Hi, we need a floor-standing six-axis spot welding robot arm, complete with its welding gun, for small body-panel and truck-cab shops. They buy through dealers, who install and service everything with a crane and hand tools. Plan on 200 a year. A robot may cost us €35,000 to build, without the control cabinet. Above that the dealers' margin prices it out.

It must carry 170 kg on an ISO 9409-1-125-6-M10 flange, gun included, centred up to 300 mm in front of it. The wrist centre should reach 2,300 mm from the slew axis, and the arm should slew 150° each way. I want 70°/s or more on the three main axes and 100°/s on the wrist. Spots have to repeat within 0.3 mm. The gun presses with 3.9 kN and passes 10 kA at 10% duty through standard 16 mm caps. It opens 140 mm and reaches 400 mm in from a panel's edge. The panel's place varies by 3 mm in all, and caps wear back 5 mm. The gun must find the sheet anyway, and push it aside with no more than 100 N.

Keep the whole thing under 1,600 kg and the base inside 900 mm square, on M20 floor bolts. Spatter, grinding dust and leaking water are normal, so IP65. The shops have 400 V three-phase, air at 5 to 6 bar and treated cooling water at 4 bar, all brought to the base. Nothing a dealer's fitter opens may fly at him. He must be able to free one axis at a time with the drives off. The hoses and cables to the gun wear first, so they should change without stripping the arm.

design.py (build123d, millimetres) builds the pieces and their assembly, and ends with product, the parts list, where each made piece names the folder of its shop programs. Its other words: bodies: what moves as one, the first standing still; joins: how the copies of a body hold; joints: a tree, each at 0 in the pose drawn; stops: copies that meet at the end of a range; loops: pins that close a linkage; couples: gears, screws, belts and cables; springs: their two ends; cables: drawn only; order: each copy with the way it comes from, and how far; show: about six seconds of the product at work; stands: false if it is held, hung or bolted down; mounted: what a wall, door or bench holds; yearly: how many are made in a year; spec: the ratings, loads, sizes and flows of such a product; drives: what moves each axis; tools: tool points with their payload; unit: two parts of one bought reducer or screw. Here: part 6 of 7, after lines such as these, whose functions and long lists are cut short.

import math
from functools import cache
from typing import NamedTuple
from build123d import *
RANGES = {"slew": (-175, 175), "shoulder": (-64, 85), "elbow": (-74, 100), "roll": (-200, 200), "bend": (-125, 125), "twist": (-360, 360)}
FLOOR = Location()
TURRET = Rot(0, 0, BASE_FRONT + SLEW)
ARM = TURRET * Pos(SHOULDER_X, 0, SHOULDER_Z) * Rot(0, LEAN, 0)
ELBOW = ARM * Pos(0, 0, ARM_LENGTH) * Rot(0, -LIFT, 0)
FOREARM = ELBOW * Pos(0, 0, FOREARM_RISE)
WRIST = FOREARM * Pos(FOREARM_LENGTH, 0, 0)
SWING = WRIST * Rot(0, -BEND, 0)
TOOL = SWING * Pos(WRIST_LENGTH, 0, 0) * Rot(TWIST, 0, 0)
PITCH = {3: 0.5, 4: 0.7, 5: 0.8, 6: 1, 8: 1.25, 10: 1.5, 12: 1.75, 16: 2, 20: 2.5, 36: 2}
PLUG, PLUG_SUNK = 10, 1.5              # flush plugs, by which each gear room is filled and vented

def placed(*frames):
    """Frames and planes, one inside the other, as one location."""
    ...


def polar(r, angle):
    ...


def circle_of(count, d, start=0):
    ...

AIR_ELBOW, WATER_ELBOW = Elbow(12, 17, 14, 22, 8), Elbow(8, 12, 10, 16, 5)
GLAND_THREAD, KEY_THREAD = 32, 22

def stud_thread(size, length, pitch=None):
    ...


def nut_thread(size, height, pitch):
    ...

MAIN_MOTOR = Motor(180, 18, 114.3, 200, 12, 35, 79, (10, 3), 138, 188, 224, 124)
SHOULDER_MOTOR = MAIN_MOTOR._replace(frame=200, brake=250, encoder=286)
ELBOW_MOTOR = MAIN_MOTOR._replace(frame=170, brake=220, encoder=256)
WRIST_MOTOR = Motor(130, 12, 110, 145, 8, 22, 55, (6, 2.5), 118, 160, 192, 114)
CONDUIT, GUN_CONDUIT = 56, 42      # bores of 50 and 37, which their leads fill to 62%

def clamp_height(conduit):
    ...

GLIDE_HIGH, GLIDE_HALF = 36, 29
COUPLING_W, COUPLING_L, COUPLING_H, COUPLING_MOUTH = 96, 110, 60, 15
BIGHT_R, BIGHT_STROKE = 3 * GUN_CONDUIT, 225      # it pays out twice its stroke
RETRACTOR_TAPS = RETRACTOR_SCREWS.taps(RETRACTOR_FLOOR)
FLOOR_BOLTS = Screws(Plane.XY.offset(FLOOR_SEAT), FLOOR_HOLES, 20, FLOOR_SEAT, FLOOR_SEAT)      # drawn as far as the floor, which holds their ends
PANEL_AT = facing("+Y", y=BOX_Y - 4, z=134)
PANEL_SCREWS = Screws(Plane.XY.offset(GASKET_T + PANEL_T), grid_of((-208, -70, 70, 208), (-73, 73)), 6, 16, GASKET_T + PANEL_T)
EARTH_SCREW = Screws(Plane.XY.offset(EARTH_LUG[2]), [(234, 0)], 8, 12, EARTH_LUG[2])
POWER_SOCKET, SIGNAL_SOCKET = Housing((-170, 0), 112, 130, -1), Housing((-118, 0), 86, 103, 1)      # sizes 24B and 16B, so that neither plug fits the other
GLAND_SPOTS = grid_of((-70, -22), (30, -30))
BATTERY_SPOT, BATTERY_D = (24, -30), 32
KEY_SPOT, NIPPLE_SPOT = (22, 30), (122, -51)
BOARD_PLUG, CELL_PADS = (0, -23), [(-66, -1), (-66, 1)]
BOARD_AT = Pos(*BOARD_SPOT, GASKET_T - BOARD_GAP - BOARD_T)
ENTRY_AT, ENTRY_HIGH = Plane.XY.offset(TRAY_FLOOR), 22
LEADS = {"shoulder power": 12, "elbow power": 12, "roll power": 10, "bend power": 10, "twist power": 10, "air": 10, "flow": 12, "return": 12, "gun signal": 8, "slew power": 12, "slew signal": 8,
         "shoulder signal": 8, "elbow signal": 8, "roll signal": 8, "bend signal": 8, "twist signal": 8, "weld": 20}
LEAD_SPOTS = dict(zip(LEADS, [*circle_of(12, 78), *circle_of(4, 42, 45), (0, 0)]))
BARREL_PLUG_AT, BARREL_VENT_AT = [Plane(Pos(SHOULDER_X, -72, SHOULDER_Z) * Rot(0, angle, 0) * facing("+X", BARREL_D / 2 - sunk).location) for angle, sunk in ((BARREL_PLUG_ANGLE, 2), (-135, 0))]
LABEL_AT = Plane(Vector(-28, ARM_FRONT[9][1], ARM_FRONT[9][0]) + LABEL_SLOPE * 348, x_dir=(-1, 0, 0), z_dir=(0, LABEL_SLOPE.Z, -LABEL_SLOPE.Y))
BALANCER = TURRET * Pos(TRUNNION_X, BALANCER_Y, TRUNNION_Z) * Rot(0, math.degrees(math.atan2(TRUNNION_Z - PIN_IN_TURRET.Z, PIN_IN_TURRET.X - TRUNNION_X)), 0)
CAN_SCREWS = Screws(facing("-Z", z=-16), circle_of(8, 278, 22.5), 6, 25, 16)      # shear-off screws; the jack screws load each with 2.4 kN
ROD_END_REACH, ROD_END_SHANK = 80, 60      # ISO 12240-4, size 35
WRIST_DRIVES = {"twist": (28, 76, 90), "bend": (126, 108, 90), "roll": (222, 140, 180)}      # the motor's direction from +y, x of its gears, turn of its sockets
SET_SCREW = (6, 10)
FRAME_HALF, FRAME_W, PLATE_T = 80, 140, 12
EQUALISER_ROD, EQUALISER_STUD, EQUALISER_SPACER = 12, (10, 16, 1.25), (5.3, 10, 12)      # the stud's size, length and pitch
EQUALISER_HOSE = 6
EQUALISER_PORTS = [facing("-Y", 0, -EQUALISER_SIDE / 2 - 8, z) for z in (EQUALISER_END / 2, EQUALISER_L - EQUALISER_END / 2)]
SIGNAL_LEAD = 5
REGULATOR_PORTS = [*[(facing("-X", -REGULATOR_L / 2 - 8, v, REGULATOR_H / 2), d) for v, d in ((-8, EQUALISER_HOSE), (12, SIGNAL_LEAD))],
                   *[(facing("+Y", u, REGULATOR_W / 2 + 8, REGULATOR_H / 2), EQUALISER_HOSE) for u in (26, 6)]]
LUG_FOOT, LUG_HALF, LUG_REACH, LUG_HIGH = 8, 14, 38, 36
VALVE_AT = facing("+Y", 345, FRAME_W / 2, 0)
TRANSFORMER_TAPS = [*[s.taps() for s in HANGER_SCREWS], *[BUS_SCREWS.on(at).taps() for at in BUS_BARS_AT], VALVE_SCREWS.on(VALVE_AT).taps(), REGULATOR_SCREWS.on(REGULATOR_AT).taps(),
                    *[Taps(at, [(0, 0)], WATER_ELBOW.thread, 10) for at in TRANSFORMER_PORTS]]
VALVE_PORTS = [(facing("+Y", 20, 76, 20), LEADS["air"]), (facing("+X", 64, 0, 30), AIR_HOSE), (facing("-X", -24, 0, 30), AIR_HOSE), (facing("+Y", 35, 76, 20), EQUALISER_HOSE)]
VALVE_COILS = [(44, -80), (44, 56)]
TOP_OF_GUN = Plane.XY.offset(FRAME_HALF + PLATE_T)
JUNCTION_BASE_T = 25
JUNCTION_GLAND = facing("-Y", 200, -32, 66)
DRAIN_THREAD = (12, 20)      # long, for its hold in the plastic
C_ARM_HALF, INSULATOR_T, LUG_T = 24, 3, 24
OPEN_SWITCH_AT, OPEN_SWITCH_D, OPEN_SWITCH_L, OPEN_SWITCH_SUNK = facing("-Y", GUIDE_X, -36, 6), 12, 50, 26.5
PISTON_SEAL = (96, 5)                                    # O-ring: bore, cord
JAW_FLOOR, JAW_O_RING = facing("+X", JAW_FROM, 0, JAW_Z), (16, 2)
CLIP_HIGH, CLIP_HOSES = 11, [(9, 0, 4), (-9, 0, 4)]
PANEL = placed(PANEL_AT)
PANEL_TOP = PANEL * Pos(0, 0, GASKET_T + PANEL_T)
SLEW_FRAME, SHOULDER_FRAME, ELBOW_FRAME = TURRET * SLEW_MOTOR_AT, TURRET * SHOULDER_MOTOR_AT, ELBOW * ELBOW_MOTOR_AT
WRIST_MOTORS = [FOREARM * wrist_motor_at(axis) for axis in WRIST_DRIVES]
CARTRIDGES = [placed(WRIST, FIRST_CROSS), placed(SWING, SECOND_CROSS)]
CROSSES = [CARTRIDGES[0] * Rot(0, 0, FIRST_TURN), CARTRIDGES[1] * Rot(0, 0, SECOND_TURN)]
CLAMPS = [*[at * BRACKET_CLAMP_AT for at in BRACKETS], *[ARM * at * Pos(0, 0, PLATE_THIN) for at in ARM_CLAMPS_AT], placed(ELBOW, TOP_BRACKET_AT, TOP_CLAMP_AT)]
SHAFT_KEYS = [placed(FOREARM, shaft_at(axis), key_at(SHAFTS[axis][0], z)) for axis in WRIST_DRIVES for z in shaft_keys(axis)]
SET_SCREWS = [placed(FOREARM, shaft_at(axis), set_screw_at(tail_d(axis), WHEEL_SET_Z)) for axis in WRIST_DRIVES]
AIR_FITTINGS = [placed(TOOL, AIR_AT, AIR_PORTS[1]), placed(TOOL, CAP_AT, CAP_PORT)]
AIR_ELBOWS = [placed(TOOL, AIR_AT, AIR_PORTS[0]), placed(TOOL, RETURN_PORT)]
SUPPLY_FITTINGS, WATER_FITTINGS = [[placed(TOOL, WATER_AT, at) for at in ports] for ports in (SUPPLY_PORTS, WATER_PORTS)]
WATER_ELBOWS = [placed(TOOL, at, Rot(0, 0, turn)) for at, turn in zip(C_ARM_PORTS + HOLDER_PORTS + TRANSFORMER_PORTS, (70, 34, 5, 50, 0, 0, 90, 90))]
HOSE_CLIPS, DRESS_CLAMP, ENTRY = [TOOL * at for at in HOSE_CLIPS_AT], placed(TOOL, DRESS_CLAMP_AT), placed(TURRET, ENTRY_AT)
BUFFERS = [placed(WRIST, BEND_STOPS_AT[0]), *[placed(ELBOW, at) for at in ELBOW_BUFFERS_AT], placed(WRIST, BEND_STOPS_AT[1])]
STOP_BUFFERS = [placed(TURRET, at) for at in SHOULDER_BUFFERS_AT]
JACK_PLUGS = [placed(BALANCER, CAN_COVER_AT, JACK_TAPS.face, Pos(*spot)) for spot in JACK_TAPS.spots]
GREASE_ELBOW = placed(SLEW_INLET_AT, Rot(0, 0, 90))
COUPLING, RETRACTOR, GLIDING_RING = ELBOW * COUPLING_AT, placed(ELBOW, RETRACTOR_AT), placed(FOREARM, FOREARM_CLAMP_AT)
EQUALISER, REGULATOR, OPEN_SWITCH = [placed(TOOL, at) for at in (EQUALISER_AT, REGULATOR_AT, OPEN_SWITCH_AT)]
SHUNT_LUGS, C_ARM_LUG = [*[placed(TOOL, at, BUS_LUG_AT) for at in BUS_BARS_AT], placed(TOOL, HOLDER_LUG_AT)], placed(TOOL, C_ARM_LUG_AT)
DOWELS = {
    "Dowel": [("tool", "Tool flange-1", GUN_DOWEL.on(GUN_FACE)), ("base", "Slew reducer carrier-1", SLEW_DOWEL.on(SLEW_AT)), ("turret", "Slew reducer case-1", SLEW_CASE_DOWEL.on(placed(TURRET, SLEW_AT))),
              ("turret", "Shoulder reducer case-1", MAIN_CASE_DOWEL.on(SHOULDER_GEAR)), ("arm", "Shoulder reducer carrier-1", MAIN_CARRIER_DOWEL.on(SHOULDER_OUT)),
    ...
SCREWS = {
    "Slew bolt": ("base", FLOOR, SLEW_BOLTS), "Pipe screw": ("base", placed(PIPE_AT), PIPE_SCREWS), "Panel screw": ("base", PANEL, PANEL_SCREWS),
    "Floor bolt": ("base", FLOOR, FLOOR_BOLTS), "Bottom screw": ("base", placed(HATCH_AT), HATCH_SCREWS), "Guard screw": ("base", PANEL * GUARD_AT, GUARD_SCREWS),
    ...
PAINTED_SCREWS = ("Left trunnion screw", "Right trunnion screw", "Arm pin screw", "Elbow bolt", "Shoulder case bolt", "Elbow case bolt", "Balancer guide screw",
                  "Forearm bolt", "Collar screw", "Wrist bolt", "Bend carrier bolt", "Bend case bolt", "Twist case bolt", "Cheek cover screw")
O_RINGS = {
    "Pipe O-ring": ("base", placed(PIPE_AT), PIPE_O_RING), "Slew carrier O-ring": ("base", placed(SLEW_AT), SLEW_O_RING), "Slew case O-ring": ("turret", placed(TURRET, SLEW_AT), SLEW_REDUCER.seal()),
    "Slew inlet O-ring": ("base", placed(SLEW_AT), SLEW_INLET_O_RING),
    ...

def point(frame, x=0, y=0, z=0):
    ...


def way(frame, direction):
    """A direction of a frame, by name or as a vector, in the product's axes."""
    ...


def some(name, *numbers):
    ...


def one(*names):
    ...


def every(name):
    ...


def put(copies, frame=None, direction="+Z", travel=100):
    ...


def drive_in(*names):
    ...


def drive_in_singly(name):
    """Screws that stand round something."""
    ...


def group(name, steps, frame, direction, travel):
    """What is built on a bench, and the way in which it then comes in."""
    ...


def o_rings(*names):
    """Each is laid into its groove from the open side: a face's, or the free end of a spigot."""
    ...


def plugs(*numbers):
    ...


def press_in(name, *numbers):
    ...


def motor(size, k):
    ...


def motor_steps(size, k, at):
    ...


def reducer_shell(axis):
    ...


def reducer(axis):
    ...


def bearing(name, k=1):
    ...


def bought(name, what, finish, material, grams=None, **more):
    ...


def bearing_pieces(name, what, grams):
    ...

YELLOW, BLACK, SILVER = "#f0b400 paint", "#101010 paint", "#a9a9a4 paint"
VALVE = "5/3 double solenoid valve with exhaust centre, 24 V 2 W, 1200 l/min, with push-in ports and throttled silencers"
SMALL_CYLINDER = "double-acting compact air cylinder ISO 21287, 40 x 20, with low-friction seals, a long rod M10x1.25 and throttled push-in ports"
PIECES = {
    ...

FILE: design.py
    **bearing_pieces("Roll bearing", "ball bearing 6009-2RS, 45 x 75 x 16", 250), **bearing_pieces("Bend bearing", "ball bearing 6206, 30 x 62 x 16", 200),
    **bearing_pieces("Fork bearing", "ball bearing 6818-2RS, 90 x 115 x 13", 280),
    "Cross bearing inner ring": {"bought": "BEARING 6002"}, "Cross bearing outer ring": {"bought": "BEARING 6002"},
    **bought("Small needle bearing", "drawn cup needle bearing HK1516", "steel", "steel", 15), **bought("Large needle bearing", "drawn cup needle bearing HK3016", "steel", "steel", 32),
    **bought("Small thrust bearing", "needle thrust bearing AXK1528 with two washers", "steel", "steel", 10), **bought("Large thrust bearing", "needle thrust bearing AXK3047 with two washers", "steel", "steel", 24),
    **bought("Mitre thrust bearing", "thrust ball bearing 51105, 25 x 42 x 11", "steel", "steel", 56),
    **bearing_pieces("Trunnion bearing", "sealed spherical plain bearing GE35-UK-2RS, lined with PTFE, 35 x 55 x 25", 230),
    **bought("Rod end", "rod end M36x2, bore 35", "steel", "steel", 1400, threads=[{"male": True, "d": 36, "pitch": PITCH[36], "from": [-50, 0, 0], "to": [-ROD_END_REACH - ROD_END_SHANK, 0, 0]}]),
    **bought("Rod end ball", "rod end M36x2, bore 35", "steel", "steel", 200),
    **bought("Lock nut", "thin nut M36x2, ISO 8675", "zinc steel", "steel", 220, threads=nut_thread(36, 18, PITCH[36])),
    **bought("Guide ring", "plain bush 50 x 58 x 30", "bronze", "phosphor bronze"), **bought("Piston bush", "plain bush 25 x 28 x 20", "bronze", "phosphor bronze"),
    **bought("Steady bush", "rubber-cased plain bush 15 x 20 x 20, lined with PTFE", "black rubber", "rubber NBR"), **bought("Spacer sleeve", "ground spacer sleeve 15 x 20 x 35", "steel", "steel"),
    **bought("Compression sleeve", "compression limiter for M6, 9 x 20", "zinc steel", "steel"),
    **bought("Rod bush", "insulating plain bush 35 x 39 x 50", "grey plastic", "acetal (POM)"), **bought("Guide bush", "insulating plain bush 16 x 18 x 25", "grey plastic", "acetal (POM)"),
    **bought("Equaliser bush", "plain bush 20 x 23 x 30, lined with PTFE", "bronze", "phosphor bronze"), **bought("Guide strip", "piston guide strip 7 x 1.5, cut to length", "brown plastic", "PTFE", flexible=True),
    **bought("Piston cushion", "urethane cushion ring 50 x 90 x 3", "black plastic", "TPU"), **bought("Stop sleeve", "urethane sleeve 24 x 32 x 44", "black plastic", "TPU"),
    **bought("Rod wiper", "rod wiper 50 x 58 x 7", "black rubber", "rubber NBR"), **bought("Tube seal", "lip seal 45 x 65 x 10", "black rubber", "rubber NBR"),
    **bought("Small shaft seal", "lip seal G 15 x 21 x 3", "black rubber", "rubber NBR"), **bought("Large shaft seal", "lip seal G 30 x 37 x 4", "black rubber", "rubber NBR"),
    **bought("Pipe mouth", "rounded edge bush for a bore of 98", "black plastic", "TPU"),
    **bought("Pipe seal", "lip seal 110 x 130 x 12", "black rubber", "rubber NBR"), **bought("Roll seal", "lip seal 180 x 200 x 12", "black rubber", "rubber NBR"),
    **bought("Rod seal", "rod seal and wiper 35 x 45 x 7", "black rubber", "rubber NBR"), **bought("Head cap", "cup plug DIN 443, 95 x 12", YELLOW, "steel", 110),
    "Piston seal": {"bought": "ORING {}x{}".format(*PISTON_SEAL)}, "Jaw O-ring": {"bought": "ORING {}x{}".format(*JAW_O_RING)},
    **{name: {"bought": f"ORING {seal.bore:g}x{seal.cord}"} for name, (_, _, seal) in O_RINGS.items()},
    **bought("Piston sealing ring", "sealing ring DIN 7603 A 12 x 18 x 1.5", "copper", "copper"), **bought("Shank sealing ring", "sealing ring DIN 7603 A 16 x 20 x 1.5", "copper", "copper"),
    **{name: piece for end in ("Moving", "Fixed") for name, piece in bought(f"{end} deflector", "deflector tube 5 x 4 with collar, cut to length", "white plastic", "PTFE", flexible=True).items()},
    **bought("Flush plug", "socket screw plug M10 with sealing patch", YELLOW, "steel", threads=stud_thread(PLUG, PLUG)),
    **bought("Entry plate", "split cable entry plate, round 151, IP65, with 17 rubber grommets: one for 20, five for 12, four for 10 and seven for 8", "black plastic", "PA6"), **bought("Earth lug", "ring terminal M8 for 10 mm2", "nickel", "copper"),
    **bought("Large mitre", "hardened mitre gear, module 3, 28 teeth, bore 30 with keyway", "steel", "steel"), **bought("Small mitre", "hardened mitre gear, module 2.5, 18 teeth, hub 25, bore 15 ground for a press fit, with keyway", "steel", "steel"),
    **bought("Small key", "parallel key DIN 6885-3, 5 x 3 x 20", "steel", "steel"), **bought("Large key", "parallel key DIN 6885-3, 8 x 5 x 20", "steel", "steel"),
    **bought("Shunt lug", "pressed and silvered end of a laminated copper shunt, 25 x 16", "copper", "copper"),
    **bought("Arm lug", "pressed end of a laminated copper shunt, 25 x 16, with an aluminium-clad face", "copper", "copper"),
    **bought("Washer", "hardened washer DIN 6340, 13 x 35 x 5", "blackened steel", "steel"), **bought("Dowel sleeve", "hardened and ground dowel sleeve 13 x 18 x 40", "steel", "steel"),
    **bought("Disc spring pair", "two disc springs DIN 2093, 28 x 12.2 x 1.5, nested: 3.75 high when free, 6 kN at 3.2", "blackened steel", "spring steel"),
    **bought("Circlip", "circlip DIN 472, 75 x 2.5", "blackened steel", "spring steel", flexible=True),
    **bought("Retaining ring", "laminar circlip for a bore of 260, strip 17 x 2", "blackened steel", "spring steel", flexible=True),
    **bought("Pinion washer", "hardened shaft end washer 8.5 x 32 x 5", "blackened steel", "steel"),
    **bought("End washer", "washer 5.3 x 20 x 1.5", "zinc steel", "steel"), "Set screw": {"bought": "ISO4026 M{}x{}".format(*SET_SCREW)}, "Dowel": {"bought": "ISO2338 10x20"}, "Small dowel": {"bought": "ISO2338 8x16"},
    "Locating pin": {"bought": "ISO2338 5x10"}, "Spacer": {"bought": "STANDOFF M3x16"}, **bought("Grease plug", "screw plug M16 with sealing ring", "blackened steel", "steel", threads=stud_thread(16, 10)),
    **bought("Jack plug", "screw plug M16 with sealing ring", YELLOW, "steel", threads=stud_thread(16, 10)), **bought("Nose plug", "screw plug M8 with sealing ring", "brass", "brass", threads=stud_thread(8, 6)),
    **bought("Drain plug", "hexagon flange sealing screw M12 x 20, with an O-ring under its head", "nickel", "brass", threads=stud_thread(*DRAIN_THREAD)),
    **bought("Grease nipple", "bulkhead grease nipple M8 for 8 mm tube", "zinc steel", "steel", threads=stud_thread(8, 14)),
    **bought("Grease elbow", "swivel elbow M8 for 8 mm grease tube", "nickel", "brass", threads=stud_thread(WATER_ELBOW.thread, 8)),
    **bought("Power socket", "modular heavy-duty connector with flange gasket, size 24B, 690 V: 9 poles of 70 A, 9 of 40 A, 12 of 10 A and earth", "grey paint", "aluminium", 420),
    **bought("Socket", "heavy-duty connector with flange gasket, size 16B, 250 V: 72 poles of 10 A and earth", "grey paint", "aluminium", 280),
    **bought("Key switch", "key switch 22 mm, spring return, 24 V 6 A, IP65", "nickel", "brass", 80, threads=stud_thread(KEY_THREAD, 12, 1)),
    **bought("Key switch nut", "lock nut M22x1", "nickel", "brass", threads=nut_thread(KEY_THREAD, 5, 1)),
    **bought("Gland", "cable gland M32x1.5, with the insert for its lead", "nickel", "brass", 110, threads=stud_thread(GLAND_THREAD, 10, 1.5)),
    **bought("Gland nut", "brass lock nut M32x1.5", "nickel", "brass", threads=nut_thread(GLAND_THREAD, 5, 1.5)), **bought("Battery nut", "lock nut M32x1.5", "black plastic", "PA6", threads=nut_thread(32, 5, 1.5)),
    **bought("Release button", "sealing boot with stem, for a hole of 8", "black rubber", "silicone"), **bought("Light pipe", "press-in light pipe 3 x 14", "clear", "PC"),
    **bought("Buffer", "urethane buffer 40 x 14 with stud M8", "black plastic", "TPU", threads=stud_thread(8, 8)), **bought("Stop buffer", "urethane buffer 50 x 20 with stud M10", "black plastic", "TPU", threads=stud_thread(10, 10)),
    **bought("Battery", "panel holder with 3.6 V lithium cell, size C, protected", "black plastic", "PA6", 90, threads=stud_thread(32, 12, 1.5)),
    **bought("Conduit clamp", "conduit clamp 56", "black plastic", "PA6"), **bought("Dress clamp", "conduit clamp 42 with a swivel insert", "black plastic", "PA6"), **bought("Hose clip", "twin saddle for 8 mm hose", "black plastic", "PA6"),
    **bought("Dress coupling", "multi-coupling for conduit 42: 3 poles of 500 V 200 A, 12 signal poles, air and two self-sealing water ways", "black plastic", "PA6", 1200),
    **bought("Retractor", f"dress pack retraction unit for conduit 42: pays out {2 * BIGHT_STROKE} against a spring of 60 to 150 N", BLACK, "aluminium", 5000, threads=RETRACTOR_TAPS.threads()),
    **bought("Gliding ring", "gliding guide with flared mouths for conduit 42", "black plastic", "PA6"), **bought("Dress spacer", "spacer sleeve 8.4 x 22 x 40", "blackened steel", "steel"),
    **bought("Transformer", "water-cooled welding transformer 500 V 1000 Hz 90 kVA with rectifier and thermostat", "#b5dcc0 paint", "steel", 30000, threads=[t for taps in TRANSFORMER_TAPS for t in taps.threads()]),
    **bought("Valve block", VALVE, "#e4e2da paint", "aluminium", 900), **bought("Valve coil", VALVE, "black plastic", "PA6", 80),
    **bought("Equaliser cylinder", SMALL_CYLINDER, "aluminium", "aluminium", 380), **bought("Equaliser piston", SMALL_CYLINDER, "steel", "steel", 110, threads=stud_thread(*EQUALISER_STUD)),
    **bought("Equaliser spacer", "spacer sleeve 5.3 x 10 x 12", "zinc steel", "steel"), **bought("Equaliser buffer", "urethane buffer ring 20 x 32 x 3", "black plastic", "TPU"),
    **bought("Pressure regulator", "twin proportional pressure regulator 0 to 6 bar, 24 V 4 W, IP65, with supply pressure signal and push-in ports", "black plastic", "aluminium", 300),
    **bought("Proximity switch", "weld-field-immune inductive proximity switch M12x1, flush, 3 mm, 24 V PNP, with lead", "nickel", "brass", 30,
             threads=[{**stud_thread(OPEN_SWITCH_D, OPEN_SWITCH_SUNK, 1)[0], "from": [0, 0, OPEN_SWITCH_L - OPEN_SWITCH_SUNK]}]),
    **bought("Proximity switch nut", "lock nut M12x1", "nickel", "brass", threads=nut_thread(OPEN_SWITCH_D, 4, 1)),
    **bought("Junction box", "primary connector housing 500 V 200 A", SILVER, "aluminium", 1800),
    **bought("Air fitting", "push-in fitting M12 for 12 mm hose", "nickel", "brass", threads=stud_thread(12, 8)),
    **bought("Air elbow", "push-in swivel elbow M12 for 12 mm hose", "nickel", "brass", threads=stud_thread(12, 8)), **bought("Water fitting", "push-in fitting M12 for 8 mm hose", "brass", "brass", threads=stud_thread(12, 8)),
    **bought("Supply fitting", "push-in water fitting M12 for 12 mm hose", "brass", "brass", threads=stud_thread(12, 8)),
    **bought("Water elbow", "push-in swivel elbow M8 for 8 mm hose", "nickel", "brass", threads=stud_thread(WATER_ELBOW.thread, 8)),
    **bought("Electrode cap", "electrode cap ISO 5821 type B, 16 x 20", "nickel", "copper"),
    **{name: {"bought": f"ISO4762 M{s.size}x{s.length}", "finish": YELLOW if name in PAINTED_SCREWS else "blackened steel"} for name, (_, _, s) in SCREWS.items() if s is not FLOOR_BOLTS and s is not CAN_SCREWS},
    **bought("Floor bolt", "floor anchor bolt M20 with socket head, class 10.9", "blackened steel", "steel"),
    **bought("Balancer cover screw", "shear-off screw M6 x 25, class 8.8", YELLOW, "steel", threads=stud_thread(CAN_SCREWS.size, CAN_SCREWS.length)),
}

BODIES = {
    "base": one("Base", "Slew reducer carrier"),
    "turret": [*one("Turret", "Pipe seal", "Entry plate", "Grease plug"), *some("Flush plug", 1, 2, 3), *reducer_shell("Slew"), *reducer_shell("Shoulder"), *motor("Main", 1), *motor("Shoulder", 1),
               *one("Main motor O-ring", "Shoulder motor O-ring"), *some("Trunnion pin", 1, 2), *some("Trunnion bearing inner ring", 1, 2), *some("Stop buffer", 1, 2),
               *some("Conduit bracket", 1, 2), *some("Conduit clamp", 1, 2)],
    "centre gear": one("Centre gear", "Slew reducer input"), "slew rotor": one("Main rotor", "Slew pinion"),
    "shoulder rotor": one("Shoulder rotor", "Shoulder reducer input"), "elbow rotor": one("Elbow rotor", "Elbow reducer input"),
    "arm": [*one("Lower arm", "Shoulder reducer carrier", "Elbow reducer carrier", "Arm pin", "Rod end ball", "Label plate"), *some("Clamp plate", 1, 2), *some("Conduit clamp", 3, 4)],
    "balancer": [*one("Balancer housing", "Balancer cover", "Balancer guide", "Guide ring", "Rod wiper", "Outer spring", "Inner spring"), *some("Retaining ring", 1, 2),
                 *some("Trunnion bearing outer ring", 1, 2), *some("Jack plug", 1, 2)],
    "balancer rod": one("Balancer piston", "Piston bush", "Balancer rod", "Lock nut", "Rod end"),
    "elbow": [*one("Elbow housing", "Top bracket", "Forearm", "Roll bearing outer ring", "Circlip", "Tube seal", "Zero plate", "Roll collar", "Roll seal", "Roll reducer carrier"), *reducer_shell("Elbow"),
              *one("Dress plate", "Retractor", "Dress coupling", "Gliding ring"), *some("Dress spacer", 1, 2, 3, 4),
              *motor("Elbow", 1), "Elbow motor O-ring-1", "Conduit clamp-5", "Grease plug-2", *some("Flush plug", 4, 5, 6, 7), *some("Buffer", 2, 3),
              *[copy for k in (1, 2, 3) for copy in motor("Wrist", k)], *some("Wrist motor O-ring", 1, 2, 3)],
    "twist rotor": ["Wrist rotor-1", "Twist pinion-1", "Pinion washer-1"], "bend rotor": ["Wrist rotor-2", "Bend pinion-1", "Pinion washer-2"], "roll rotor": ["Wrist rotor-3", "Roll pinion-1", "Pinion washer-3"],
    "twist shaft": [*one("Twist shaft", "Twist wheel", "Small mitre", "Set screw", "Small thrust bearing", "Mitre thrust bearing"), *some("Small key", 1, 2), "End washer-6"],
    "bend tube": [*one("Bend tube", "Bend wheel", "Large mitre", "Bend bearing inner ring", "Large thrust bearing", "Steady bush", "Small shaft seal"), "Set screw-2", *some("Large key", 1, 2), *some("Small needle bearing", 1, 2)],
    "roll tube": [*one("Roll tube", "Roll wheel", "Roll reducer input", "Roll bearing inner ring", "Large needle bearing", "Large shaft seal"), "Set screw-3", *some("Large key", 3, 4)],
    "wrist": [*one("Wrist body", "Bend bearing outer ring", "Head cap", "Bend reducer carrier", "Cartridge", "Fork bearing inner ring"), *some("Buffer", 1, 4), *some("Flush plug", 8, 9), *reducer_shell("Roll"), *some("Cross bearing outer ring", 1, 2)],
    "bend input": ["Bend reducer input-1", "Large mitre-2"],
    "first cross": ["Cross shaft-1", "Cross gear-1", "Small mitre-2", "Spacer sleeve-1", *some("Small key", 3, 4), *some("End washer", 1, 2), *some("Cross bearing inner ring", 1, 2)],
    "swing": [*one("Swing housing", "Fork bearing outer ring", "Cheek gasket", "Cheek cover"), "Cartridge-2", *some("Flush plug", 10, 11), *some("Cross bearing outer ring", 3, 4), *reducer_shell("Bend"), *reducer_shell("Twist")],
    "second cross": ["Cross shaft-2", "Cross gear-2", "Small mitre-3", "Spacer sleeve-2", *some("Small key", 5, 6), *some("End washer", 3, 4), *some("Cross bearing inner ring", 3, 4)],
    "twist input": ["Twist reducer input-1", "Small mitre-4", "End washer-5"],
    "tool": [*one("Twist reducer carrier", "Tool flange", "Gun adapter", "Transformer", "Valve block", "Junction base", "Junction box", "Water manifold", "Drain plug", "Dress clamp", "Equaliser cylinder", "Pressure regulator"),
             *[copy for name in ("Hanger plate", "Bus bar", "Shunt lug", "Valve coil", "Equaliser rod", "Supply fitting") for copy in some(name, 1, 2)], *some("Water fitting", 1, 2, 3, 4), *some("Water elbow", 7, 8),
             *[copy for name in ("Compression sleeve", "Equaliser buffer", "Equaliser spacer") for copy in some(name, 1, 2, 3, 4)]],
    "gun head": [*one("Gun cylinder", "Cylinder cap", "Piston cushion", "Air manifold", "Rod bush", "Rod seal", "Gland plate", "Nose plug", "Guide bush", "Insulator", "C-arm", "Arm lug", "Fixed holder",
                      "Fixed deflector", "Jaw O-ring", "Equaliser piston", "Proximity switch", "Proximity switch nut", "Shunt guard"),
                 "Shank-2", "Shank sealing ring-2", "Electrode cap-2", *some("Air fitting", 1, 2), *some("Air elbow", 1, 2), *some("Hose clip", 1, 2, 3),
                 *[copy for name in ("Equaliser bush", "Water elbow", "Insulating bush", "Washer", "Disc spring pair", "Dowel sleeve") for copy in some(name, 1, 2, 3, 4)]],
    "gun rod": [*one("Gun piston", "Piston seal", "Piston sealing ring", "Gun rod", "Gun guide", "Moving holder", "Moving deflector", "Shank sealing ring", "Shank", "Electrode cap"),
                *some("Guide strip", 1, 2), *some("Water elbow", 5, 6), "Shunt lug-3"],
}
for screw_name, (body_name, _, _) in SCREWS.items():
    BODIES[body_name] += every(screw_name)
for ring_name, (body_name, _, _) in O_RINGS.items():
    BODIES[body_name] += one(ring_name)
SET_DOWELS = [(f"{name}-{k + 1}", body, host) for name, pins in DOWELS.items() for k, (body, host, _) in enumerate(pins)]
for dowel_name, body_name, _ in SET_DOWELS:
    BODIES[body_name].append(dowel_name)


def cartridge_steps(k):
    at, keys, rings = CARTRIDGES[k - 1], some("Small key", 1 + 2 * k, 2 + 2 * k), (2 * k - 1, 2 * k)
    # The first cartridge takes the fork bearing on the bench, and then goes in under a sleeve that bears on the outer ring
    fork = [put(bearing("Fork bearing"), at, "+Z", 30)] if k == 1 else []
    return [put([f"Cartridge-{k}"]), *fork, put(bearing("Cross bearing", rings[0]), at, "-Z", 30), put([f"Spacer sleeve-{k}"], at, "+Z", 60),
            put(bearing("Cross bearing", rings[1]), at, "+Z", 30), put([f"Cross shaft-{k}"], at, "+Z", 100),
            put(keys, CROSSES[k - 1], "+X", 20), put([f"Small mitre-{k + 1}"], at, "-Z", 40), put([f"End washer-{2 * k}"], at, "-Z", 20), *drive_in(("First", "Second")[k - 1] + " mitre screw")]


def cross_gear_steps(k):
    at, name = CARTRIDGES[k - 1], ("First", "Second")[k - 1]
    return [*drive_in(f"{name} cartridge screw"), put([f"Cross gear-{k}"], at, "+Z", 50), put([f"End washer-{2 * k - 1}"], at, "+Z", 30), *drive_in(f"{name} gear screw")]


def wheel_steps(axis, k, key):
    return [put([key], SHAFT_KEYS[2 * k - 2], "+Z", 20), put(one(f"{axis} wheel"), FOREARM, "-X", 120), put([f"Set screw-{k}"], SET_SCREWS[k - 1], "+Z", 16)]


def wrist_motor_steps(axis, k):
    at = WRIST_MOTORS[k - 1]
    bench = [*motor_steps("Wrist", k, at), put(one(f"{axis} pinion"), at, "+Z", 60), put([f"Pinion washer-{k}"], at, "+Z", 20), *drive_in(f"{axis} pinion bolt")]
    return [*group(f"{axis.lower()} motor", bench, at, "-Z", 130), *drive_in(f"{axis} motor bolt")]


def fitting_steps(name, places, *numbers):
    return [put([f"{name}-{k}"], places[k - 1], "+Z", 14) for k in numbers]


def clamp_steps(k, name):
    return [put([f"Conduit clamp-{k}"], CLAMPS[k - 1], "+Z", 40), *drive_in(name)]


TURRET_STEPS = [
    put(one("Turret")), put(one("Pipe seal"), TURRET, "+Z", 40), put(one("Entry plate"), TURRET, "+Z", 90), *drive_in("Entry screw"), *plugs(1, 2, 3),
    *fitting_steps("Stop buffer", STOP_BUFFERS, 1, 2),
    *group("slew reducer", [put(reducer("Slew")), *press_in("Dowel", 2, 3), *o_rings("Slew case O-ring", "Slew carrier O-ring", "Slew inlet O-ring"), put(one("Centre gear"), TURRET, "+Z", 40), *drive_in("Centre gear screw")], TURRET, "-Z", 70),
    *drive_in("Slew case bolt"),
    *group("slew motor", [*motor_steps("Main", 1, SLEW_FRAME), put(one("Slew pinion"), TURRET, "-Z", 90), *drive_in("Draw bolt")], TURRET, "+Z", 150), *drive_in("Slew motor bolt"),
    put(one("Grease plug"), placed(TURRET, BARREL_PLUG_AT), "+Z", 30),
]
PANEL_STEPS = [
    put(one("Connector panel")), *[put(some(name, *range(1, 7)), PANEL, "+Z", 30) for name in ("Spacer", "Release button")], put(one("Light pipe"), PANEL, "+Z", 30),
    put(one("Brake release board"), PANEL, "-Z", 20), *drive_in("Board screw"),
    put([*one("Power socket", "Socket", "Battery", "Key switch", "Grease nipple"), *some("Gland", 1, 2, 3, 4)], PANEL, "+Z", 80),
    put([*some("Gland nut", 1, 2, 3, 4), *one("Battery nut", "Key switch nut")], PANEL, "-Z", 70), *drive_in("Socket screw"), put(one("Button guard"), PANEL, "+Z", 20), *drive_in("Guard screw"),
]
ARM_STEPS = [
    put(one("Lower arm")), *group("shoulder reducer", [put(reducer("Shoulder")), *press_in("Dowel", 4, 5), *o_rings("Shoulder case O-ring", "Shoulder inner O-ring", "Shoulder outer O-ring")], ARM, "-Y", 70),
    *drive_in("Shoulder bolt"), put(one("Label plate"), placed(ARM, LABEL_AT), "+Z", 20),
    put(some("Clamp plate", 1, 2), ARM, "+Y", 90), *clamp_steps(3, "Disc clamp screw"), *clamp_steps(4, "Hub clamp screw"),
]
BALANCER_STEPS = [
    put(one("Balancer housing")), put(one("Guide ring"), BALANCER, "+X", 50), put(one("Rod wiper"), BALANCER, "+X", 20),
    put(bearing("Trunnion bearing", 1), BALANCER, "+Y", 40), put(bearing("Trunnion bearing", 2), BALANCER, "-Y", 40),
    put(one("Outer spring", "Inner spring"), BALANCER, "-X", 720),
    *group("piston", [put(one("Balancer piston")), put(one("Balancer rod"), BALANCER, "+X", 40), put(one("Piston bush"), BALANCER, "-X", 30)], BALANCER, "-X", 940),
    *[put([ring], BALANCER, "-X", 30) for ring in some("Retaining ring", 2, 1)],      # while a press holds the piston down
    *group("balancer cover", [put(one("Balancer cover")), put(one("Balancer guide"), BALANCER, "+X", 20), *drive_in("Balancer guide screw")], BALANCER, "-X", 360), *drive_in("Balancer cover screw"),
    *fitting_steps("Jack plug", JACK_PLUGS, 1, 2),
    *group("rod end", [put(one("Rod end", "Rod end ball")), put(one("Lock nut"), BALANCER, "-X", 80)], BALANCER, "+X", 70),
]
ELBOW_STEPS = [
    put(one("Elbow housing")), *plugs(4, 5, 6), *press_in("Small dowel", 1), *fitting_steps("Buffer", BUFFERS, 2, 3),
    *group("elbow reducer", [put(reducer("Elbow")), *press_in("Dowel", 6, 7), *o_rings("Elbow case O-ring")], ELBOW, "+Y", 110), *drive_in("Elbow case bolt"),
    *group("elbow motor", motor_steps("Elbow", 1, ELBOW_FRAME), ELBOW, "-Y", 200), *drive_in("Elbow motor bolt"), put(["Grease plug-2"], ELBOW, "+Y", 30),
    put(one("Top bracket"), ELBOW, "+Z", 30), *drive_in("Top bracket screw"), *clamp_steps(5, "Top clamp screw"),
]
SWING_STEPS = [
    put(one("Swing housing")), *plugs(10, 11),
    *group("twist reducer", [put(reducer("Twist")), *press_in("Small dowel", 6, 7), *o_rings("Twist case O-ring"), put(["Small mitre-4"], SWING, "-X", 40), put(["End washer-5"], SWING, "-X", 20), *drive_in("Twist mitre screw")],
           SWING, "+X", 100), *drive_in("Twist case bolt"),
    *group("second cartridge", cartridge_steps(2), SWING, "-Y", 130), *cross_gear_steps(2)[:1],
]
WRIST_STEPS = [
    put(one("Wrist body")), *plugs(8, 9), *o_rings("Cartridge O-ring"),
    *group("bend tube", [put(one("Bend tube")), put(one("Steady bush"), WRIST, "-X", 560), put(["Small needle bearing-1"], WRIST, "-X", 30), put(one("Small shaft seal"), WRIST, "+X", 30),
                         put(["Small needle bearing-2"], WRIST, "+X", 30), put(bearing("Bend bearing"), WRIST, "+X", 50), put(["Large key-2"], SHAFT_KEYS[3], "+Z", 20), put(["Large mitre-1"], WRIST, "+X", 40)], WRIST, "+X", 1200),
    *group("twist shaft", [put(one("Twist shaft")), put(["Small key-2"], SHAFT_KEYS[1], "+Z", 20), put(one("Mitre thrust bearing"), WRIST, "+X", 40),
                           put(["Small mitre-1"], WRIST, "+X", 40), put(["End washer-6"], WRIST, "+X", 20), *drive_in("Twist shaft screw")], WRIST, "+X", 1240),
    put(one("Head cap"), WRIST, "+X", 40), *fitting_steps("Buffer", BUFFERS, 1, 4), *group("swing", SWING_STEPS, SWING, "+X", 220),
    *group("bend reducer", [put(reducer("Bend")), *press_in("Small dowel", 4, 5), *o_rings("Bend case O-ring", "Bend pilot O-ring"), put(["Large mitre-2"], WRIST, "-Y", 40)], WRIST, "+Y", 100), *drive_in("Bend carrier bolt", "Bend case bolt"),
    *group("first cartridge", cartridge_steps(1), WRIST, "-Y", 130), *cross_gear_steps(1), *cross_gear_steps(2)[1:],
    put(one("Cheek gasket"), WRIST, "-Y", 20), put(one("Cheek cover"), WRIST, "-Y", 20), *drive_in("Cheek cover screw"),
]

FOREARM_STEPS = [
    put(one("Forearm")), *plugs(7), *o_rings("Forearm O-ring"),
    *group("roll tube", [put(one("Roll tube")), put(one("Large needle bearing"), FOREARM, "-X", 30), put(one("Large shaft seal"), FOREARM, "+X", 20),
                         put(bearing("Roll bearing"), FOREARM, "-X", 130)], FOREARM, "-X", 680),
    put(one("Circlip"), FOREARM, "-X", 110), put(one("Tube seal"), FOREARM, "+X", 120), put(["Large key-4"], SHAFT_KEYS[5], "+Z", 20),
    put(one("Roll collar"), FOREARM, "+X", 60), *drive_in("Collar screw"), put(one("Roll seal"), FOREARM, "+X", 30),
    *group("roll reducer", [put(reducer("Roll")), *press_in("Small dowel", 2, 3), *o_rings("Roll case O-ring", "Roll carrier O-ring")], FOREARM, "+X", 90), *drive_in("Roll carrier bolt"),
    *group("wrist", WRIST_STEPS, FOREARM, "+X", 830), *drive_in_singly("Wrist bolt"),
    *wheel_steps("Roll", 3, "Large key-3"), put(one("Large thrust bearing"), FOREARM, "-X", 80), *wheel_steps("Bend", 2, "Large key-1"), put(one("Small thrust bearing"), FOREARM, "-X", 40),
    *wheel_steps("Twist", 1, "Small key-1"),
    put(one("Gliding ring"), FOREARM, "-Y", 30), *drive_in("Forearm clamp screw"), put(one("Zero plate"), FOREARM, "+Y", 20), *drive_in("Zero plate screw"),
]
CYLINDER_STEPS = [
    put(one("Gun cylinder")), put(one("Rod bush", "Guide bush"), TOOL, "-Z", 70), put(one("Rod seal"), TOOL, "-Z", 20), put(one("Gland plate"), TOOL, "-Z", 20), *drive_in("Gland screw"),
    put(one("Nose plug"), TOOL, "+X", 14), put(some("Equaliser bush", 1, 2), TOOL, "+Z", 40), put(some("Equaliser bush", 3, 4), TOOL, "-Z", 40),
    *group("gun piston", [put(one("Gun rod")), put(one("Gun piston"), TOOL, "+Z", 20), put(one("Piston sealing ring"), TOOL, "+Z", 20), *drive_in("Piston screw"),
                          put(one("Piston seal"), TOOL, "+Z", 30), put(["Guide strip-1"], TOOL, "-Z", 20), put(["Guide strip-2"], TOOL, "+Z", 20)], TOOL, "+Z", 430),
    *group("cylinder cap", [put(one("Cylinder cap")), *o_rings("Cap O-ring"), put(one("Piston cushion"), TOOL, "-Z", 10)], TOOL, "+Z", 20), *drive_in("Cylinder cap screw"),
    *group("moving holder", [put(one("Moving holder")), put(one("Gun guide"), TOOL, "+Z", 20), *drive_in("Gun guide screw"), put(one("Moving deflector"), TOOL, "-Z", 70),
                             put(["Shank sealing ring-1"], TOOL, "-Z", 80), put(["Shank-1"], TOOL, "-Z", 100), put(["Electrode cap-1"], TOOL, "-Z", 20)], TOOL, "-Z", 220),
    *drive_in("Holder screw"), put(one("Air manifold"), TOOL, "+X", 20), *drive_in("Air manifold screw"), *fitting_steps("Air fitting", AIR_FITTINGS, 1, 2), *fitting_steps("Air elbow", AIR_ELBOWS, 1, 2),
    *fitting_steps("Water elbow", WATER_ELBOWS, 5, 6), *press_in("Locating pin", 3), *fitting_steps("Shunt lug", SHUNT_LUGS, 3), *drive_in("Holder lug screw"),
    put(one("Proximity switch"), TOOL, "-Y", 40), put(one("Proximity switch nut"), TOOL, "-Y", 30), put(some("Insulating bush", 1, 2, 3, 4), TOOL, "+Y", 50),
    put(some("Equaliser rod", 1, 2), TOOL, "+Z", 170), put(some("Equaliser buffer", 1, 2), TOOL, "+Z", 10), put(some("Equaliser buffer", 3, 4), TOOL, "-Z", 10),
]
C_ARM_STEPS = [
    put(one("C-arm")), put(some("Dowel sleeve", 1, 2, 3, 4), TOOL, "+Y", 20), put(one("Shunt guard"), TOOL, "-Y", 20), *drive_in("Shunt guard screw"), put(one("Jaw O-ring"), TOOL, "+X", 70),
    *group("fixed holder", [put(one("Fixed holder")), *press_in("Locating pin", 4)], TOOL, "+X", 70), *drive_in("Jaw screw"),
    # The deflector's collar is pressed into the arm first, and the holder is pushed on over the limp tube
    {"put": one("Fixed deflector"), "in_place": "threaded"}, put(["Shank sealing ring-2"], TOOL, "+Z", 80), put(["Shank-2"], TOOL, "+Z", 100), put(["Electrode cap-2"], TOOL, "+Z", 20),
    *fitting_steps("Water elbow", WATER_ELBOWS, 1, 2, 3, 4), *fitting_steps("Hose clip", HOSE_CLIPS, 1, 2, 3), *drive_in("Top clip screw", "Rear clip screw", "Low clip screw"),
    put(one("Arm lug"), C_ARM_LUG, "+Z", 14), *drive_in("C-arm lug screw"),
]
ORDER = [
    put(one("Base")), put(one("Grease elbow"), FLOOR, "-Z", 14), *group("turret", TURRET_STEPS, FLOOR, "+Z", 170), *drive_in("Slew bolt"),
    *group("cable pipe", [put(one("Cable pipe")), *o_rings("Pipe O-ring")], FLOOR, "-Z", 380),
    *drive_in("Pipe screw"), put(one("Pipe mouth"), FLOOR, "-Z", 40), put(one("Bottom gasket"), FLOOR, "-Z", 20), put(one("Bottom cover"), FLOOR, "-Z", 20), *drive_in("Bottom screw", "Floor bolt"),
    put(one("Stop post"), FLOOR, "+Z", 90), put(one("Stop sleeve"), FLOOR, "+Z", 50), put(one("Earth lug"), PANEL, "+Z", 20), *drive_in("Earth screw"),
    put(one("Panel gasket"), PANEL, "+Z", 20), *group("panel", PANEL_STEPS, PANEL, "+Z", 80), *drive_in("Panel screw"),
    *group("arm", ARM_STEPS, ARM, "+Y", 120), *drive_in("Shoulder case bolt"), *group("shoulder motor", motor_steps("Shoulder", 1, SHOULDER_FRAME), TURRET, "-Y", 110), *drive_in("Shoulder motor bolt"),
    *group("balancer", BALANCER_STEPS, BALANCER, "-X", 900), put(["Trunnion pin-1"], TURRET, "+Y", 70), put(["Trunnion pin-2"], TURRET, "-Y", 70), *drive_in("Left trunnion screw", "Right trunnion screw"),
    put(one("Arm pin"), ARM, "+Y", 150), *drive_in("Arm pin screw"),
    put(some("Conduit bracket", 1, 2), TURRET, "+Y", 20), *drive_in("Front bracket screw", "Rear bracket screw"), *clamp_steps(1, "Front clamp screw"), *clamp_steps(2, "Rear clamp screw"),
    *group("elbow", ELBOW_STEPS, ELBOW, "-Y", 30), *drive_in("Elbow bolt"), *group("forearm", FOREARM_STEPS, FOREARM, "+X", 190), *drive_in_singly("Forearm bolt"),
    *wrist_motor_steps("Roll", 3), *wrist_motor_steps("Bend", 2), *wrist_motor_steps("Twist", 1), put(some("Dress spacer", 1, 2, 3, 4), ELBOW, "-Y", 20),
    *group("dress pack", [put(one("Dress plate")), put(one("Retractor"), ELBOW, "-Y", 20), *drive_in("Retractor screw"), put(one("Dress coupling"), ELBOW, "-Y", 70), *drive_in("Coupling screw")],
           ELBOW, "-Y", 20), *drive_in("Dress plate bolt"),
    *group("tool flange", [put(one("Tool flange")), *press_in("Dowel", 1)], TOOL, "+X", 30), *drive_in("Tool flange bolt"), put(one("Gun adapter"), TOOL, "+X", 20), *drive_in("Gun bolt"),
    put(["Hanger plate-2"], TOOL, "-Z", 20), put(one("Transformer"), TOOL, "+Z", 170), *drive_in_singly("Lower hanger screw"), *drive_in("Lower adapter screw"),
    put(some("Bus bar", 1, 2), TOOL, "-Z", 30), *drive_in("Left bus screw", "Right bus screw"),
    *press_in("Locating pin", 1, 2), *fitting_steps("Shunt lug", SHUNT_LUGS, 1, 2), *drive_in("Left lug screw", "Right lug screw"),
    *group("cylinder", CYLINDER_STEPS, TOOL, "+X", 140), put(["Hanger plate-1"], TOOL, "+Z", 20), *drive_in("Upper adapter screw", "Upper hanger screw"),
    *drive_in("Upper equaliser screw", "Lower equaliser screw"), put(some("Equaliser spacer", 1, 2, 3, 4), TOOL, "+Z", 20), put(one("Equaliser cylinder", "Equaliser piston"), TOOL, "+Z", 70),
    *drive_in("Equaliser cylinder screw"), put(one("Pressure regulator"), TOOL, "-Y", 20), *drive_in("Regulator screw"),
    put(one("Dress clamp"), TOOL, "-Z", 30), *drive_in("Dress clamp screw"), *fitting_steps("Water elbow", WATER_ELBOWS, 7, 8),
    *group("water manifold", [put(one("Water manifold")), put(some("Compression sleeve", 1, 2, 3, 4), TOOL, "+Z", 30), put(one("Drain plug"), TOOL, "+Y", 30)], TOOL, "-Z", 30),
    *drive_in("Water manifold screw"), *fitting_steps("Water fitting", WATER_FITTINGS, 1, 2, 3, 4), *fitting_steps("Supply fitting", SUPPLY_FITTINGS, 1, 2),
    put([*one("Valve block"), *some("Valve coil", 1, 2)], TOOL, "+Y", 20), *drive_in("Valve screw"), put(one("Junction base"), TOOL, "+Z", 20), put(one("Junction box"), TOOL, "+Z", 20), *drive_in("Junction screw"),
    put(one("Insulator"), TOOL, "-Y", 20), *group("C-arm", C_ARM_STEPS, TOOL, "-Y", 110), *[put(some(name, 1, 2, 3, 4), TOOL, "+Y", 20) for name in ("Washer", "Disc spring pair")], *drive_in("C-arm bolt"),
]


def on(body, frame, *points):
    """Stations of a cable on one body: (x, y, z), or (x, y, z, heading)."""
    return [[body, point(frame, *p[:3]), *[way(frame, heading) for heading in p[3:]]] for p in points]


def cable(d, finish, *runs):
    return {"d": d, "finish": finish, "through": [station for run in runs for station in run]}


def from_panel(lead):
    """From the connector panel, in a loose loop under the slew reducer, up the pipe, and through its grommet in the entry plate."""
    (spot, behind), k = PANEL_ENDS[lead], list(PANEL_ENDS).index(lead)
    x, z, (u, v, _) = spot[0], PANEL_AT.origin.Z - spot[1], point(ENTRY, *LEAD_SPOTS[lead])
    r, low = LOOP_R + 20 * (k // 3), 42 + 18 * (k % 3)
    loop = [(*polar(share * r, angle), low) for share, angle in ((1, 140), (1, 180), (0.95, 225), (0.8, 270))]
    return (on("base", FLOOR, (x, PANEL_AT.origin.Y - behind, z, "-Y"), (x, 275, (z + low) / 2 - 8), *loop, (u + 22, v - 66, low / 2 + 18), (0.8 * u, 0.8 * v, 118, "+Z"))
            + on("turret", ENTRY, (*LEAD_SPOTS[lead], 8, "+Z"), (*LEAD_SPOTS[lead], ENTRY_HIGH + 2, "+Z")))


def to_conduit(lead):
    """Along the tray in layers of three, between the right ear and the balancer, then under that and round the left ear."""
    k, (u, v) = TRAY_ORDER.index(lead), LEAD_SPOTS[lead]
    y, z = 12 + 13 * (k % 3), 14 * (k // 3)
    return on("turret", TURRET, (u / 2 - 62, (2 * y + v) / 4 + 2, 426 + z / 5), (-170, y, 384 + z), (-310, y, 372 + z), (-455, y + 30, 394 + z), (-560, y + 166, 350 + z / 2), (-590, 305, 340), (*CONDUIT_START, "+X"))


def into(body, at, socket):
    """The last straight of a lead, into a motor's socket."""
    x, y, z = socket
    return on(body, at, (x + 12, y, z, "-X"), (x, y, z, "-X"))


def hose_end(body, at, heading="+Z"):
    return on(body, at, (0, 0, 22, heading))


def elbow_end(body, at, heading="-X", size=WATER_ELBOW):
    return on(body, at, (-size.reach, 0, size.height, heading))


def valve_end(k, heading="+Z"):
    return push_in_end(placed(TOOL, VALVE_AT), VALVE_PORTS[k][0], heading)


def push_in_end(frame, at, heading="-Z"):
    return on("tool", placed(frame, at), (0, 0, 0, heading))


def along_c_arm(k, heading):
    """One of the two hoses in their clips, from the top of the arm to the jaw or back."""
    inset, clips = 9 - 18 * k, [on("gun head", at, (*CLIP_HOSES[k], heading)) for at in HOSE_CLIPS]
    bends = [on("gun head", TOOL, (x + inset * u, -C_ARM_HALF - 5, z + inset * v)) for x, z, u, v in ((-4, -410, 0.8, -0.6), (8, -706, 0.7, 0.7), (280, -703, 0, 0.7))]
    return [station for pair in zip(clips, bends) for run in pair for station in run][::1 if heading == "-Y" else -1]


# Electrics. The cabinet, which holds the six drives, the 24 V supply, the weld timer and the two-channel stop circuit, stands apart; the cables end at the base.
#   The stop circuit opens a contactor before the weld timer and cuts the valve's coils, so that the gun is vented. The drives brake the axes and hold them while the brakes close,
#     and 0.3 s after standstill two contactors open before them (stop category 1).
#   400 V three-phase from the drives, power socket: slew motor 14 A (35 A peak), shoulder 17 A (42 A peak) and elbow 16 A (40 A peak) on the 70 A poles, wrist motors 6 A (15 A peak)
#     on the 40 A poles; one power lead to each motor, with earth and the brake's pair. A lead from the board brings the six pairs to the 10 A poles, where they join the power leads.
#   24 V 8 A from the cabinet, signal socket: six brakes (1.2 A and 0.8 A), which open and close together, each through its diode on the board. The cabinet switches them on the DC side.
#     A TVS diode across each coil lets it swing to -50 V, so it lets go in 0.32 L/R, 32 to 48 ms: at a power cut the load falls 7 mm at most.
#   24 V for the release buttons, signal socket: it comes through the break contacts of both drive contactors and the key switch, so it is dead while the robot runs.
#     With the key held over, a button frees its own brake through a MOSFET.
#   5 V 0.2 A from each drive, signal socket: one shielded lead to each encoder and thermistor; the 3.6 V cell keeps the encoders' turns through the board.
#   500 V 1 kHz 180 A at 10% duty (57 A rms) from the weld timer, behind 63 A fuses, gland 1: three cores of 16 mm2, one of which earths the transformer and the gun's frame,
#     and a pair for its thermostat. The secondary's 10 kA closes through a bus bar and shunt, the moving holder, the electrodes, the insulated C-arm, and the other shunt and bus bar.
#   24 V 0.5 A from the weld timer, signal socket and the gun's signal lead: the two valve coils, the equaliser's regulator with its two set points, and the proximity switch.
#     The switch and the regulator's pressure signal go to two of the controller's inputs: it moves off a spot only with the gun open and 4 bar or more. The socket has 59 of its 72 poles in use.
#   Earth: the cabinet's 10 mm2 lead goes under the base's earth screw, and a strap bonds the connector panel to it.
#   Air at 5 to 6 bar, through a regulator in the shop's line that is locked at 5.4, gland 2: through the valve to the cylinder's cap (to close) or its nose (to open), and through the regulator to the equaliser.
#   Inhibited water at 4 bar, glands 3 and 4: 4 l/min through the fixed and the moving electrode in turn, and 6 l/min through the transformer; hoses and all take 3.6 bar.
#   The gun's supplies part at the coupling on the elbow housing, so that the loop over the wrist is changed on its own.
# The harness is laid without twist with axis 1 at zero, and is free for 1.1 m and more between panel and entry plate: 160 degrees a metre at most.
# The arch over the elbow housing swings out behind the hub, so that it has slack with the forearm folded down
# From the gliding ring to the gun the conduit is 1,230 long, and the retractor pays out 450 more; roll and twist together, each at its end, need 1,560.
# No lead is drawn inside the conduits
CONDUIT_START, CONDUIT_END, DRESS_END = (-490, 397, 342), (178, -150, 500), (0, 18, clamp_height(GUN_CONDUIT))
CORD, BLUE, GREEN = "black rubber", "#1565c0 plastic", "#2e8b3d plastic"
POWER, SIGNAL = [((POWER_SOCKET.spot[0], v), 15) for v in range(-42, 43, 14)], [((SIGNAL_SOCKET.spot[0], v), 15) for v in range(-34, 39, 9)]
# Where each lead leaves the panel, in the order of their loops from the inside
PANEL_ENDS = {**{lead: (GLAND_SPOTS[k], 4) for lead, k in (("return", 3), ("flow", 2), ("air", 1), ("weld", 0))},
              **dict(zip([f"{axis} signal" for axis in (*RANGES, "gun")], SIGNAL)), **dict(zip([f"{axis} power" for axis in RANGES], POWER))}
LOOP_R = 170
TRAY_ORDER = ["return", "flow", "air", "gun signal", "roll signal", "twist power", "bend signal", "elbow signal", "bend power", "twist signal", "elbow power", "roll power", "weld"]
GUN_LEADS = {"weld": (CORD, 0, -8), "air": (BLUE, -13, 3), "flow": (GREEN, -1, 12), "return": (GREEN, 11, 5), "gun signal": (CORD, 14, -6)}      # colour, and place in the coupling
FAN_OUT = on("elbow", ELBOW, (*CONDUIT_END, (0, -1, -0.3)))
DRESS_OUT = on("tool", DRESS_CLAMP, (*DRESS_END, "+Y"))
SHUNT_ROOT = (-(LUG_REACH + LUG_HALF) / 2, 0, LUG_HIGH)
CABLES = [
    cable(CONDUIT, "black plastic", on("turret", TURRET, (*CONDUIT_START, "+X"), (-365, 397, 344, "+X"), (-105, 397, 360, "+X"), (150, 397, 345), (310, 340, 342), (415, 240, 425), (442, 175, 540)),
          on("arm", ARM, (52, 163, -100, (0.375, 0, 0.927)), (58, 163, 30), (-10, 185, 280), (-30, 230, 560), (10, 285, 800), (28, 311.5, 925), (0, 332, 1075, (-0.342, 0, 0.94))),
          on("elbow", ELBOW, (-130, 345, 118), (-218, 218, 286), (-92, 110, 404), (32, 106, 452), (152, 20, 500), (178, -74, 510, "-Y")), FAN_OUT),
    *[cable(LEADS[lead], colour, FAN_OUT, on("elbow", COUPLING, (u, COUPLING_L / 2 - COUPLING_MOUTH, COUPLING_H / 2 + v, "-Y"))) for lead, (colour, u, v) in GUN_LEADS.items()],
    cable(GUN_CONDUIT, "black plastic", on("elbow", COUPLING, (0, COUPLING_MOUTH - COUPLING_L / 2, COUPLING_H / 2, "-Y")),
          on("elbow", RETRACTOR, *[(u - BIGHT_STROKE, v, COUPLING_H / 2, (-v, u, 0)) for u, v in circle_of(8, 2 * BIGHT_R, 90)[:5]], (0, -BIGHT_R, COUPLING_H / 2, "+X")),
          on("elbow", ELBOW, (170, -206, 198), (330, -164, 214), (480, -142, 224)), on("elbow", GLIDING_RING, (0, 0, GLIDE_HIGH, "-Y")), on("elbow", FOREARM, (790, -162, -62)),
          on("tool", TOOL, (-452, -100, -310), (-330, -80, -430), (-195, -60, -525), (-108, -50, -450), (-64, -44, -330), (-38, -24, -204), (14, -4, -130)), DRESS_OUT),
    *[cable(LEADS[lead], GUN_LEADS.get(lead, [CORD])[0], from_panel(lead), to_conduit(lead)) for lead in TRAY_ORDER],
    *[cable(LEADS[lead], CORD, from_panel(lead), on("turret", TURRET, *by), into("turret", at, socket)) for lead, by, at, socket in (
        ("slew power", [(-40, -34, 450), (-170, -50, 480), (-240, -110, 545)], SLEW_FRAME, MAIN_MOTOR.power_socket()),
        ("slew signal", [(-10, -34, 470), (-150, -45, 540), (-200, -110, 630)], SLEW_FRAME, MAIN_MOTOR.encoder_socket()),
        ("shoulder power", [(48, -30, 470), (72, -140, 560), (110, -250, 650)], SHOULDER_FRAME, SHOULDER_MOTOR.power_socket()),
        ("shoulder signal", [(36, -40, 490), (66, -150, 590), (140, -340, 660)], SHOULDER_FRAME, SHOULDER_MOTOR.encoder_socket()))],
    cable(5, "#9cc020 plastic", on("base", PANEL, (EARTH_SCREW.spots[0][0], 8, 3), (230, 40, 14), (PANEL_SCREWS.spots[-1][0] + 3, PANEL_SCREWS.spots[-1][1] - 4, 9))),
    *[cable(8, CORD, on("base", PANEL, (*spot, -behind, "-Z"), (spot[0] + 30, spot[1], -depth + 22), (-10, -4, -depth), (84, -16, -depth + 16)), on("base", PANEL * BOARD_AT, (*BOARD_PLUG, 0, "+Z")))
      for (spot, behind), depth in ((SIGNAL[-2], 86), (POWER[-1], 96))],
    cable(4, CORD, on("base", PANEL, (*SIGNAL[-1][0], -SIGNAL[-1][1], "-Z"), (-96, 40, -52), (-20, 40, -72)), on("base", PANEL_TOP, (KEY_SPOT[0] - 4, KEY_SPOT[1], -50, "+Z"))),
    cable(4, CORD, on("base", PANEL_TOP, (KEY_SPOT[0] + 4, KEY_SPOT[1], -50, "-Z"), (50, 20, -72), (104, -12, -56)), on("base", PANEL * BOARD_AT, (*BOARD_PLUG, 0, "+Z"))),
    *[cable(1.5, colour, on("base", PANEL_TOP, (BATTERY_SPOT[0], BATTERY_SPOT[1] + v, -62, "-Z"), (38, v - 22, -74), (54, v - 6, -52)), on("base", PANEL * BOARD_AT, (*pad, 0, "+Z")))
      for v, colour, pad in zip((-5, 5), ("red plastic", CORD), CELL_PADS)],
    cable(8, "white plastic", on("base", PANEL_TOP, (*NIPPLE_SPOT, -14, "-Z")), on("base", FLOOR, (150, 312, 172), (150, 262, 104), (50, 196, 94)), elbow_end("base", GREASE_ELBOW, "+X")),
    cable(LEADS["elbow power"], CORD, FAN_OUT, on("elbow", ELBOW, (146, -188, 456), (84, -178, 400), (-10, -170, 330), (-165, -160, 130), (-172, -126, 30)), into("elbow", ELBOW_FRAME, ELBOW_MOTOR.power_socket())),
    cable(LEADS["elbow signal"], CORD, FAN_OUT, on("elbow", ELBOW, (146, -184, 440), (0, -182, 300), (-100, -184, 130), (-122, -198, 40)), into("elbow", ELBOW_FRAME, ELBOW_MOTOR.encoder_socket())),
    *[cable(LEADS[f"{axis} {lead}"], CORD, FAN_OUT, on("elbow", ELBOW, (128, -184, 468), *[(x, y, z) for y, z in by]), into("elbow", at, socket))
      for axis, at, by in zip(WRIST_DRIVES, WRIST_MOTORS, ([(-100, 452), (40, 410)], [(-120, 450)], [(-156, 340), (-186, 215)]))
      for lead, x, socket in (("power", -25, WRIST_MOTOR.power_socket()), ("signal", -110, WRIST_MOTOR.encoder_socket()))],
    cable(LEADS["weld"], CORD, DRESS_OUT, on("tool", TOOL, (128, -62, -124), (150, -116, -50), (160, -122, 90), (194, -94, 172)),
          on("tool", placed(TOOL, TOP_OF_GUN.offset(JUNCTION_BASE_T), JUNCTION_GLAND), (0, 0, 0, "-Z"))),
    cable(LEADS["weld"], CORD, on("tool", TOOL, (316, -10, TOP_OF_GUN.origin.Z + JUNCTION_BASE_T + 26, "-Z"), (316, -10, FRAME_HALF, "-Z"))),
    cable(8, CORD, on("tool", placed(TOOL, TOP_OF_GUN.offset(JUNCTION_BASE_T)), (250, -10, 108, "+Z"), (214, 10, 140), (140, 30, 132), (100, 30, 88), (134, -4, 48, "+X"))),      # the thermostat's pair
    cable(LEADS["air"], BLUE, DRESS_OUT, on("tool", TOOL, (128, 40, -112), (200, 72, -110), (325, 88, -116)), valve_end(0, "-Z")),
    *[cable(4, CORD, DRESS_OUT, on("tool", TOOL, (128, 42, -104), (200, 66, -100), (380, 86, -102), (442, 92, -86), (446, 92, -v - 20)), on("tool", placed(TOOL, VALVE_AT), (u + 42, v, 22, "-X"))) for u, v in VALVE_COILS],
    cable(EQUALISER_HOSE, BLUE, valve_end(3), on("tool", TOOL, (358, 102, -110), (296, 76, -100), (260, 30, -100), (259, -68, -104), (253, -92, -72), (244, -88, 0)),
          push_in_end(REGULATOR, REGULATOR_PORTS[0][0])),
    *[cable(EQUALISER_HOSE, BLUE, push_in_end(REGULATOR, outlet, "+Z"), on("tool", TOOL, by), push_in_end(EQUALISER, inlet))
      for (outlet, _), by, inlet in zip(REGULATOR_PORTS[2:], ((374, -88, 106), (356, -92, 146)), EQUALISER_PORTS)],
    cable(SIGNAL_LEAD, CORD, DRESS_OUT, on("tool", TOOL, (118, -58, -112), (134, -90, -70), (172, -86, 10), (226, -85, 46)), push_in_end(REGULATOR, REGULATOR_PORTS[1][0])),
    cable(SIGNAL_LEAD, CORD, DRESS_OUT, on("tool", TOOL, (126, -58, -108), (148, -88, -70), (196, -78, -12), (300, -76, -4), (390, -80, -6), (430, -88, 2)),
          on("gun head", OPEN_SWITCH, (0, 0, OPEN_SWITCH_L - OPEN_SWITCH_SUNK, "-Z"))),
    *[cable(LEADS[lead], GREEN, DRESS_OUT, hose_end("tool", at, "-Z")) for lead, at in zip(("flow", "return"), SUPPLY_FITTINGS)],
    cable(8, GREEN, hose_end("tool", WATER_FITTINGS[0]), on("tool", TOOL, (170, 24, -234), (148, 34, -272)), elbow_end("gun head", WATER_ELBOWS[0], "+X")),
    cable(8, GREEN, elbow_end("gun head", WATER_ELBOWS[1]), along_c_arm(0, "-Y"), elbow_end("gun head", WATER_ELBOWS[2], "+X")),
    cable(8, CORD, elbow_end("gun head", WATER_ELBOWS[3]), on("gun head", TOOL, (330, -36, -712)), along_c_arm(1, "+Y"),
          on("gun head", TOOL, (150, -52, -342), (260, -76, -300), (330, -90, -225), (420, -80, -225), (472, -62, -266)), elbow_end("gun rod", WATER_ELBOWS[4], "+X")),
    cable(8, CORD, elbow_end("gun rod", WATER_ELBOWS[5]), on("gun head", TOOL, (450, -66, -280), (390, -104, -250)), on("tool", TOOL, (310, -112, -200), (240, -96, -240), (214, -44, -250)),
          hose_end("tool", WATER_FITTINGS[3], "-Z")),
    cable(8, CORD, hose_end("tool", WATER_FITTINGS[1]), on("tool", TOOL, (222, -2, -226), (226, -44, -230), (244, -84, -190), (280, -90, -120)), elbow_end("tool", WATER_ELBOWS[6], "+X")),
